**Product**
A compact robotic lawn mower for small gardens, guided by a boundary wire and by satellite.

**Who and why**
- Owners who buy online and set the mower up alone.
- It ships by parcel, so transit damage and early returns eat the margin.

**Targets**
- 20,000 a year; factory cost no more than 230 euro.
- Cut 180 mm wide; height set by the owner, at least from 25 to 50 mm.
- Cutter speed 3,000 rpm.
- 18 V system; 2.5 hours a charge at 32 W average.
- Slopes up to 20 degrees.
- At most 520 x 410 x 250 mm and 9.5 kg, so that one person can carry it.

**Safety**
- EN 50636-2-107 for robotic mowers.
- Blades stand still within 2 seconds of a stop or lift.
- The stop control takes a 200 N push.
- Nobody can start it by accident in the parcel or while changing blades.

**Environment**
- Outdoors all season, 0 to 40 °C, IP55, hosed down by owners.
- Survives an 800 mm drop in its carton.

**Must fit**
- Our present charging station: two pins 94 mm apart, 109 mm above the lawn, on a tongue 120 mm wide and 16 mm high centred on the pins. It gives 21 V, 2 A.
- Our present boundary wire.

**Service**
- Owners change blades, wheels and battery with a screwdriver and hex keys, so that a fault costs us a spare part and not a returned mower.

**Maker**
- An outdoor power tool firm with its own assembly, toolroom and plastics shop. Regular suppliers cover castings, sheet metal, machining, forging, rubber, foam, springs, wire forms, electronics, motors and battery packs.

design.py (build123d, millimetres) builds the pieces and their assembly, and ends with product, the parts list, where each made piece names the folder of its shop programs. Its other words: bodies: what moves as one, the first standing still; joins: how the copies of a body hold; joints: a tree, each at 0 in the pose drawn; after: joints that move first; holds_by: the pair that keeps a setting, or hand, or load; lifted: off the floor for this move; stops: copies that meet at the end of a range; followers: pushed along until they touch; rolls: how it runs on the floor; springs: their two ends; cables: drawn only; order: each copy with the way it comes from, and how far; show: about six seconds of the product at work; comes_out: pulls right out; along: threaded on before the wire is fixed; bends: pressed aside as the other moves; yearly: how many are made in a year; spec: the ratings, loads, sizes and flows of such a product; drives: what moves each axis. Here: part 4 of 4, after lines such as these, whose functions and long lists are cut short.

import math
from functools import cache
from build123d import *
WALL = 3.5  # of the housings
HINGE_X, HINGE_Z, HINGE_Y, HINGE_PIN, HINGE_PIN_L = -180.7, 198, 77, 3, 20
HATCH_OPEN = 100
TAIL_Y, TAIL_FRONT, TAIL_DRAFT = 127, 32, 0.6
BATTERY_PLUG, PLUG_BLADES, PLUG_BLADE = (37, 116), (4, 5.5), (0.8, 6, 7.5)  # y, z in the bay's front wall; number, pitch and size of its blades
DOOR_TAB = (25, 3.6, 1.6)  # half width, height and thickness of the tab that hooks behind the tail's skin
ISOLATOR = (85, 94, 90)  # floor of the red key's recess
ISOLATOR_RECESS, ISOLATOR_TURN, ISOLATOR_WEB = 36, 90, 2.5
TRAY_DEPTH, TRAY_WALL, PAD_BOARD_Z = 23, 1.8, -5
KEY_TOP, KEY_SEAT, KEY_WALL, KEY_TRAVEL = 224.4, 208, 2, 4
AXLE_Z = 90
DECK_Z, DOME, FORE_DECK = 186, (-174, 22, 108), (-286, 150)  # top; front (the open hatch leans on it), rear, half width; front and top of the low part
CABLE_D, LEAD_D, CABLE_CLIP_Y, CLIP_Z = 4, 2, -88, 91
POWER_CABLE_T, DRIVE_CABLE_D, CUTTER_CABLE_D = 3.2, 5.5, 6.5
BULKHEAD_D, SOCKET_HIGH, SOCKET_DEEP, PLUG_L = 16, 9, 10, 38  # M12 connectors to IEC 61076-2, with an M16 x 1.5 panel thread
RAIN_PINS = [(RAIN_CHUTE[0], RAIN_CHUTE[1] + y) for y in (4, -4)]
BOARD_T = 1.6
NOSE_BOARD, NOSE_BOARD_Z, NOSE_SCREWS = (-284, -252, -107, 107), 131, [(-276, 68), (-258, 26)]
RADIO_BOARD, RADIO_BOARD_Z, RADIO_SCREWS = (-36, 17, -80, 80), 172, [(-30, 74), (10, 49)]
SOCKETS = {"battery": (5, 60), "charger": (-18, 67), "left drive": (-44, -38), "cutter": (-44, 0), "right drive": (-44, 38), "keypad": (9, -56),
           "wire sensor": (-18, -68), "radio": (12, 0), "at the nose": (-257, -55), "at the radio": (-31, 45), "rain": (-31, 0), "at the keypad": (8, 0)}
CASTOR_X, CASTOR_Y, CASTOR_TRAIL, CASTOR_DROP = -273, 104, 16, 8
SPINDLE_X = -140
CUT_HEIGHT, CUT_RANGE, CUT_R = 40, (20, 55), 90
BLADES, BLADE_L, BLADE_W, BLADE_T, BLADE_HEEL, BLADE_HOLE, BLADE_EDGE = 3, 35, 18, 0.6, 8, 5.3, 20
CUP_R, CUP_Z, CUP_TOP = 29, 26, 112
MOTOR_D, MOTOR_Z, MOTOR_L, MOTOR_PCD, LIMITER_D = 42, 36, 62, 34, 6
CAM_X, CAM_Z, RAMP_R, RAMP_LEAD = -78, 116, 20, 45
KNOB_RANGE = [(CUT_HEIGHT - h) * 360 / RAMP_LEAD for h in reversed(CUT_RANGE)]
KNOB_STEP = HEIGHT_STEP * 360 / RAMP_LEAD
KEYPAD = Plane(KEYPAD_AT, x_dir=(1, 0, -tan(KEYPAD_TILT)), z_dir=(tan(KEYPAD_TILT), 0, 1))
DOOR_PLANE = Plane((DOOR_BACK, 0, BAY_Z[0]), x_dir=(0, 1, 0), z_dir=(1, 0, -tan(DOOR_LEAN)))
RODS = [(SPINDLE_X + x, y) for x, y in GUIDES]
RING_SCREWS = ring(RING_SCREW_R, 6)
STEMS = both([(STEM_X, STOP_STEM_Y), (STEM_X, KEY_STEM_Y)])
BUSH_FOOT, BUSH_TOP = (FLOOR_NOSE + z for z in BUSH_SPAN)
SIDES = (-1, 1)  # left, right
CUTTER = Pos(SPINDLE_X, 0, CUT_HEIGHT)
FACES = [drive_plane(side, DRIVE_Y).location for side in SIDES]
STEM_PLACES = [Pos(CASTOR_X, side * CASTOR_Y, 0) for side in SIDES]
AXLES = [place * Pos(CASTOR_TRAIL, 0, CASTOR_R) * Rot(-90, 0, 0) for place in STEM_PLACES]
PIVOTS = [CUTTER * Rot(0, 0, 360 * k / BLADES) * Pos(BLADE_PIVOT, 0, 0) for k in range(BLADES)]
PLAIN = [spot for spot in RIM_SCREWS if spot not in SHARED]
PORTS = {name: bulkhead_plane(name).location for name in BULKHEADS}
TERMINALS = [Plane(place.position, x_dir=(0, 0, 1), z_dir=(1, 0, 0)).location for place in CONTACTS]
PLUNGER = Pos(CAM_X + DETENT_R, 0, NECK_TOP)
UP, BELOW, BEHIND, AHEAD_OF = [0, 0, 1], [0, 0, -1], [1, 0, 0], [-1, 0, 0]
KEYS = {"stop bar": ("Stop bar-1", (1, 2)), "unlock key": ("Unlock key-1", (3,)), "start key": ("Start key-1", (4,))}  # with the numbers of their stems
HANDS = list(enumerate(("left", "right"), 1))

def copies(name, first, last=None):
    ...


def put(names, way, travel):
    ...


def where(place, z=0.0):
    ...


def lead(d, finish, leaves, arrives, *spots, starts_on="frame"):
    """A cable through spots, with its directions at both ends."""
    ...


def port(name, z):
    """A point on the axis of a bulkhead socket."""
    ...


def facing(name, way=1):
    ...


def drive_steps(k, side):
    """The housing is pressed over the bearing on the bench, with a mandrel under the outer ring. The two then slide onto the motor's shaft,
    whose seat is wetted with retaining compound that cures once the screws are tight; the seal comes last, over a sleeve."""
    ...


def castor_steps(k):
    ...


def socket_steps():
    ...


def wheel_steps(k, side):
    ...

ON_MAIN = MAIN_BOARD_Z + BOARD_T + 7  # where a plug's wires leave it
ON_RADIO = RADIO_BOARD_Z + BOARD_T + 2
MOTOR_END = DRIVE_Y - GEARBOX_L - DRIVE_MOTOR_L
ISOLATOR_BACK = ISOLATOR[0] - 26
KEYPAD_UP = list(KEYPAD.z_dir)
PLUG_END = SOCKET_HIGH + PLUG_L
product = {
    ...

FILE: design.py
    "joints": [
        *({"name": f"{hand} wheel", "type": "hinge", "on": "frame", "moves": f"{hand} wheel", "at": where(FACES[k - 1]), "axis": [0, -1, 0]} for k, hand in HANDS),
        {"name": "height knob", "type": "hinge", "on": "frame", "moves": "knob", "at": [CAM_X, 0, DECK_Z], "axis": UP, "range": KNOB_RANGE, "after": {"hatch": HATCH_OPEN},
         "holds_by": ["Plunger ball-1", "Height knob-1"]},
        {"name": "cutting height", "type": "slide", "on": "frame", "moves": "carrier", "at": where(CUTTER, CUP_TOP), "axis": UP, "range": [h - CUT_HEIGHT for h in CUT_RANGE]},
        {"name": "spindle", "type": "hinge", "on": "carrier", "moves": "spindle", "at": where(CUTTER, MOTOR_Z), "axis": UP},
        *({"name": f"blade {k}", "type": "hinge", "on": "spindle", "moves": f"blade {k}", "at": where(place), "axis": UP} for k, place in enumerate(PIVOTS, 1)),
        {"name": "detent", "type": "slide", "on": "frame", "moves": "detent", "at": where(PLUNGER), "axis": BELOW, "range": [0, 1]},
        *({"name": f"{hand} castor", "type": "turn-slide", "on": "frame", "moves": f"{hand} castor", "at": where(STEM_PLACES[k - 1], BUSH_TOP), "axis": BELOW,
           "range": {"slide": [0, CASTOR_DROP]}, "holds_by": "load", "lifted": True} for k, hand in HANDS),  # it drops when the nose is lifted
        *({"name": f"{hand} castor wheel", "type": "hinge", "on": f"{hand} castor", "moves": f"{hand} castor wheel", "at": where(AXLES[k - 1]), "axis": [0, -1, 0]} for k, hand in HANDS),
        {"name": "hatch", "type": "hinge", "on": "frame", "moves": "hatch", "at": [HINGE_X, 0, HINGE_Z], "axis": [0, -1, 0], "range": [0, HATCH_OPEN],
         "holds_by": "hand"},  # the catch magnets hold it shut, its weight holds it open past the upright
        *({"name": key, "type": "slide", "on": "frame", "moves": key, "at": [*STEMS[stems[0] - 1], DECK_Z], "axis": BELOW, "range": [0, KEY_TRAVEL]} for key, (_, stems) in KEYS.items()),
        {"name": "isolator", "type": "hinge", "on": "frame", "moves": "isolator", "at": list(ISOLATOR), "axis": BEHIND, "range": [0, ISOLATOR_TURN], "holds_by": ["Isolator spindle-1", "Isolator body-1"]},
        {"name": "isolator key", "type": "slide", "on": "isolator", "moves": "isolator key", "at": list(ISOLATOR), "axis": BEHIND, "range": [0, 20], "comes_out": True,
         "holds_by": ["Isolator magnet-1", "Isolator spindle-1"]}],
    "stops": [
        *({"joint": "height knob", "at": turn, "between": ["Height knob-1", "Deck-1"]} for turn in KNOB_RANGE),
        *({"joint": "isolator", "at": turn, "between": ["Isolator key-1", "Tail-1"]} for turn in (0, ISOLATOR_TURN)),
        {"joint": "hatch", "at": 0, "between": ["Hatch-1", "Hood-1"]}, {"joint": "hatch", "at": HATCH_OPEN, "between": ["Hatch-1", "Deck-1"]},
        *({"joint": key, "at": at, "between": [cap, other]} for key, (cap, stems) in KEYS.items() for at, other in ((0, f"Key screw-{stems[0]}"), (KEY_TRAVEL, "Deck-1")))],
    "followers": [{"joint": "cutting height", "between": ["Motor cup-1", "Height cam-1"], "toward": -1}, {"joint": "detent", "between": ["Plunger ball-1", "Height knob-1"], "toward": -1}],
    "bends": [["Cup seal-1", "Motor cup-1"]],  # the cup presses the seal's lip aside
    "springs": [
        *({"copy": f"Guide spring-{k}", "from": ["carrier", [x, y, CUT_HEIGHT + CUP_TOP]], "to": ["frame", [x, y, DECK_Z - WALL]]} for k, (x, y) in enumerate(RODS, 1)),
        *({"copy": f"Key spring-{k}", "from": ["frame", [*STEMS[k - 1], DECK_Z]], "to": [key, [*STEMS[k - 1], KEY_TOP - KEY_WALL]]} for key, (_, stems) in KEYS.items() for k in stems)],
    "drives": [
        *({"joint": f"{hand} wheel", "by": [f"Gear motor case-{k}", f"Gear motor output-{k}"], "rated": 2, "peak": 4, "speed": 240} for k, hand in HANDS),
        {"joint": "spindle", "by": ["Cutter motor case-1", "Cutter motor rotor-1"], "rated": 0.15, "peak": 0.25, "speed": 18000}],
    "rolls": {"along": AHEAD_OF, "wheels": [*([f"{hand} wheel", f"Tyre-{k}"] for k, hand in HANDS), *([f"{hand} castor wheel", *copies("Castor half", 2 * k - 1, 2 * k)] for k, hand in HANDS)]},
    # Rails: 18 V (21 V full), 10 A from the battery through the isolator and the main board's fuse; 5 V, 1 A from the main board's converter
    # for the motors' Hall sensors and the buzzer; from it 3.3 V, 0.6 A for the controller and the three small boards.
    # Charging: 21 V, 2 A from the dock through the two contacts, a fuse, a diode, a switch and a shunt to the battery's own charge blade, ahead of the isolator.
    # The dock feeds nothing else, so the key makes a docked mower dead too. The controller reads the battery's thermistor, charges from 0 to 45 C only, and ends the charge by its current.
    # Power lead: flat, 4 cores side by side (plus and minus 1.3 mm2, charge, thermistor). The leads of tail and nose plug into three sealed sockets in the deck's walls.
    # Main board: a three-phase MOSFET bridge, 6 A peak, a shunt with its amplifier and three Hall inputs for each of the three motors; gyroscope; buzzer.
    # Motor cables: 3 x 0.34 mm2 for each wheel and 3 x 0.75 mm2 for the cutter, each with 5 x 0.08 mm2 for the Hall sensors.
    # The controller ramps the wheels over a second, holds the cutter to its rated heating, and takes a jolt, a rise in wheel current or a sudden pitch as a bump or a lift.
    # Radio board (one cable, 6 cores): satellite receiver, Wi-Fi and Bluetooth, rain electrodes, Hall switches under the stop bar (two) and the keys.
    # Either stop switch turns the high side of every bridge off in hardware; the controller then brakes the motors with the low sides.
    # Wire sensor board (one cable, 6 cores): two coils and the two lift switches. Keypad board (one cable, 5 cores): ten keys, two lamps and the display.
    # The cutter's cable bows round the outside of the right guide spring, clear of the cam. The four leads from the deck to the main board lie in loops, and are plugged in with the deck held up.
    # Each cable is one line, whatever its cores; the plugs on the boards are left undrawn
    "cables": [
        lead(POWER_CABLE_T, "red rubber", (0, 1, 0), (0.8, 0.6, 0), (TAIL_FRONT - 2.7, BATTERY_PLUG[0] + 7, BATTERY_PLUG[1]), (31, 58, 118), (37, 64, 114), (48, 74, 99),
             (ISOLATOR_BACK, ISOLATOR[1] - 4, ISOLATOR[2])),
        lead(POWER_CABLE_T, "red rubber", AHEAD_OF, facing("battery", -1), (ISOLATOR_BACK, ISOLATOR[1] + 4, ISOLATOR[2]), (47, 102, 101), (56, 104, 120), (84, 96, 132), (90, 86, 152),
             port("battery", PLUG_END)),
        lead(POWER_CABLE_T, "red rubber", facing("battery", -1), BELOW, port("battery", -SOCKET_DEEP), (-22, 92, 159), (-51, 98, 156), (-65, 80, 154), (-51, 63, 154), (-20, 60, 157), (0, 60, 151),
             (*SOCKETS["battery"], ON_MAIN + 8)),
        *(lead(DRIVE_CABLE_D, "black rubber", (0, -side, 0), BELOW, (-8, side * MOTOR_END, AXLE_Z + 6), (-25, side * 19, 95), (-53, side * 20, 95), (-85, side * 30, 118), (-68, side * 36, 150),
               (*SOCKETS[f"{hand} drive"], ON_MAIN)) for (_, hand), side in zip(HANDS, SIDES)),
        lead(CUTTER_CABLE_D, "black rubber", UP, BELOW, (SPINDLE_X, 10, CUT_HEIGHT + MOTOR_Z + MOTOR_L), (-138, 19, 160), (-131, 36, 174), (-116, 53, 178), (-94, 62, 178),
             (-71, 59, 178), (-53, 44, 175), (-44, 24, 167), (-43, 8, 150), (*SOCKETS["cutter"], ON_MAIN), starts_on="carrier"),
        *(lead(LEAD_D, finish, UP, facing("charger", -1), terminal * Pos(14, 0, 1.9), (-306, 21 * side, 133), (-303, 3 + 19 * side, 143), (-288, 26 + 16 * side, 155), (-256, 72 + 6 * side, 164),
               PORTS["charger"] * Pos(side * LEAD_D / 2, 0, PLUG_END)) for side, finish, terminal in zip(SIDES, ("black rubber", "red rubber"), TERMINALS)),
        lead(CABLE_D, "black rubber", facing("charger", -1), BELOW, port("charger", -SOCKET_DEEP), (-144, 89, 155), (-141, 87, 122), (-113, 84, 102), (-78, 80, 111), (-57, 76, 140), (-27, 70, 147),
             (*SOCKETS["charger"], ON_MAIN + 3)),
        lead(CABLE_D, "grey rubber", BEHIND, BELOW, (NOSE_BOARD[1] - 2, SOCKETS["at the nose"][1], NOSE_BOARD_Z + BOARD_T + 2), (-230, -65, 131), (-203, -81, 118), (-173, -87, 99),
             (SPINDLE_X, CABLE_CLIP_Y, CLIP_Z + CABLE_D / 2 + 0.2), (-78, -89, 114), (-34, -77, 147), (*SOCKETS["wire sensor"], ON_MAIN)),
        lead(CABLE_D, "grey rubber", BELOW, facing("keypad", -1), *(KEYPAD.location * Pos(*SOCKETS["at the keypad"], z) for z in (PAD_BOARD_Z - BOARD_T - 4, -TRAY_DEPTH - 2)),
             (84, -15, 156), (95, -50, 157), (91, -75, 160), port("keypad", PLUG_END)),
        lead(CABLE_D, "grey rubber", facing("keypad", -1), BELOW, port("keypad", -SOCKET_DEEP), (-22, -92, 159), (-49, -99, 160), (-63, -83, 158), (-51, -63, 154), (-16, -62, 157), (5, -57, 148),
             (*SOCKETS["keypad"], ON_MAIN)),
        lead(CABLE_D, "grey rubber", AHEAD_OF, BELOW, (RADIO_BOARD[0] + 2, SOCKETS["at the radio"][1], ON_RADIO), (-51, 47, 164), (-40, 47, 139), (-16, 24, 147), (-27, -9, 156), (-9, -28, 158),
             (7, -21, 156), (12, -6, 145), (*SOCKETS["radio"], ON_MAIN)),
        *(lead(1.2, "black rubber", BELOW, BEHIND, (x, y, DECK_Z - 18), (x + 12, y, 160), (-120, -72 + 1.5 * side, 172), (-68, -44 + 2 * side, 180), (-52 - 1.5 * side, -10, 180),
               (RADIO_BOARD[0] + 2, 0.7 * side, ON_RADIO)) for (x, y), side in zip(RAIN_PINS, (1, -1)))],
    "order": [
        {"put": ["Chassis-1"]}, *(step for k, side in enumerate(SIDES, 1) for step in castor_steps(k) + drive_steps(k, side)),
        put("Cup seal-1", UP, 105), put("Seal ring-1", UP, 105), put(copies("Ring screw", len(RING_SCREWS)), UP, 20), put(copies("Guide rod", 2), UP, 50),
        put("Counterweight-1", UP, 50), put(copies("Weight screw", 4), UP, 40),
        {"group": "carrier", "steps": [
            {"put": ["Motor cup-1"]}, put(copies("Limiter", 4), BELOW, 15), put(["Cutter motor case-1", "Cutter motor rotor-1"], UP, 110), put(copies("Cutter motor screw", 4), BELOW, 25),
            put("Spindle seal-1", BELOW, 30)]},
        put("Height cam-1", UP, 25), put("@carrier", UP, 150), put(copies("Guide spring", 2), UP, 45),
        put("Blade shield-1", BELOW, 30), put(copies("Shield screw", 2), BELOW, 15), put("Disc hub-1", BELOW, 25), put("Hub screw, thread lock-1", BELOW, 15),
        {"put": ["Set screw, thread lock-1"], "path": [[20, 0, 0], [0, 0, -30]]},
        {"group": "disc", "steps": [{"put": ["Blade disc-1"]}, put(copies("Insert", BLADES), BELOW, 10), put(copies("Blade", BLADES), BELOW, 10), put(copies("Blade screw, thread lock", BLADES), BELOW, 12)]},
        put(["Main board-1", "Wire sensor board-1"], UP, 30), put(copies("Board screw", 8), UP, 30), put("Rim seal-1", UP, 10),
        {"group": "deck", "steps": [
            {"put": ["Deck-1"]}, put(["Vent-1", *copies("Catch magnet", 2), *copies("Rain electrode", 2)], UP, 20), put(["Plunger body-1", "Plunger ball-1"], UP, 20),
            put(copies("Rain terminal", 2), BELOW, 15), put("Radio board-1", BELOW, 50), put(copies("Radio board screw", 4), BELOW, 15), *socket_steps()]},
        put("@deck", UP, 80), put(copies("Rim screw", len(PLAIN)), UP, 20), put("Cam seal-1", UP, 15), put("Height knob-1", UP, 15), put("Knob screw-1", UP, 15),
        {"group": "nose", "steps": [{"put": ["Nose-1"]}, put(copies("Charging contact", 2), BEHIND, 20), put(copies("Ring terminal", 2), BEHIND, 15), put(copies("Contact screw", 2), BEHIND, 15)]},
        put("@nose", AHEAD_OF, 40), put(copies("Nose screw", 2), BELOW, 20), put("Charge plug-1", facing("charger"), 15),
        {"group": "display", "steps": [{"put": ["Keypad board-1"]}, put("Display-1", KEYPAD_UP, 15)]},
        {"group": "keypad", "steps": [
            {"put": ["Keypad tray-1"]}, put("Grommet-1", list(-KEYPAD.z_dir), 10), put("@display", KEYPAD_UP, 15), put(copies("Keypad screw", 2), KEYPAD_UP, 15),
            put("Keymat-1", KEYPAD_UP, 10), put("Keypad overlay-1", KEYPAD_UP, 10)]},
        {"group": "tail", "steps": [
            {"put": ["Tail-1"]}, put("@keypad", KEYPAD_UP, 30), put("Battery plug-1", AHEAD_OF, 20),
            put(["Isolator body-1", "Isolator spindle-1"], AHEAD_OF, 70), put("Isolator nut-1", BEHIND, 20)]},
        put("Power plug-1", facing("battery"), 15), put("Keypad plug-1", facing("keypad"), 15),  # while the tail is held just behind its place
        put("@tail", BEHIND, 60), put(copies("Tail screw", 2), BELOW, 20), put(copies("Bracket screw", 2), UP, 25),
        put("Left side panel-1", [0, -1, 0], 60), put("Right side panel-1", [0, 1, 0], 60), put(copies("Side panel screw", 4) + copies("Bracket screw", 3, 4), UP, 25),
        put(copies("Key spring", 4), UP, 25),
        *({"group": key, "steps": [{"put": [cap]}, put([f"Key magnet-{k}" for k in stems], BELOW, 10)]} for key, (cap, stems) in KEYS.items()), *(put(f"@{key}", UP, 50) for key in KEYS),
        put(copies("Key screw", 4), UP, 20),
        {"group": "hood", "steps": [
            {"put": ["Hatch-1"]}, put(copies("Catch magnet", 3, 4), BELOW, 10), put("Hood-1", BELOW, 40),
            *({"put": [f"Hinge pin-{k}"], "path": [[0, -(HINGE_PIN_L + 1) * side, 0], [0, 0, -100]]} for k, side in enumerate(SIDES, 1))]},
        put("@hood", UP, 80), put(copies("Hood screw", 4), BELOW, 20),
        put(copies("Tie screw", 2), UP, 20),  # with the hatch swung open
        put(["Left guard-1", "Right guard-1"], BELOW, 60), put(copies("Guard screw", 4), BELOW, 60), put("Rear guard-1", BELOW, 30), put(copies("Rear guard screw", 3), BELOW, 60),
        *(step for k, side in enumerate(SIDES, 1) for step in wheel_steps(k, side)),
        put("@disc", BELOW, 20), put(copies("Disc screw, thread lock", 3), BELOW, 20),
        {"group": "battery", "steps": [{"put": ["Battery-1"]}, put("Pull strap-1", UP, 40), put(copies("Battery pad", 2), BEHIND, 10)]}, put("@battery", BEHIND, 90),
        {"group": "door", "steps": [{"put": ["Battery door-1"]}, put("Door gasket-1", AHEAD_OF, 20)]},
        {"put": ["@door"], "path": [list(DOOR_PLANE.y_dir * -(DOOR_TAB[1] + 0.6)), [30, 0, 0]]}, put(copies("Door screw", 2), BELOW, 15),
        {"group": "red key", "steps": [{"put": ["Isolator key-1"]}, put("Isolator magnet-1", AHEAD_OF, 15)]}, put("@red key", BEHIND, 20)],
    "show": [
        {"move": {"hatch": HATCH_OPEN}, "seconds": 0.8}, {"move": {"height knob": KNOB_RANGE[0]}, "seconds": 0.8}, {"move": {"height knob": 2 * KNOB_STEP}, "seconds": 1},
        {"move": {"hatch": 0}, "seconds": 0.7}, {"move": {"start key": KEY_TRAVEL}, "seconds": 0.2}, {"move": {"start key": 0, "spindle": 720}, "seconds": 0.5},
        {"move": {"roll": 600, "spindle": 5400}, "seconds": 2.2, "steady": True}, {"move": {"stop bar": KEY_TRAVEL}, "seconds": 0.2}, {"move": {"stop bar": 0}, "seconds": 0.2}],
    "spec": {"size": [460, 370, 220], "grams": 8300, "volts": 18, "watts": 32, "run_hours": 2.5, "use": "outdoor", "celsius": [0, 40], "rpm": 3000,
             "ip": 55,
             "loads": [{"joint": "stop bar", "newtons": 200}]},
}
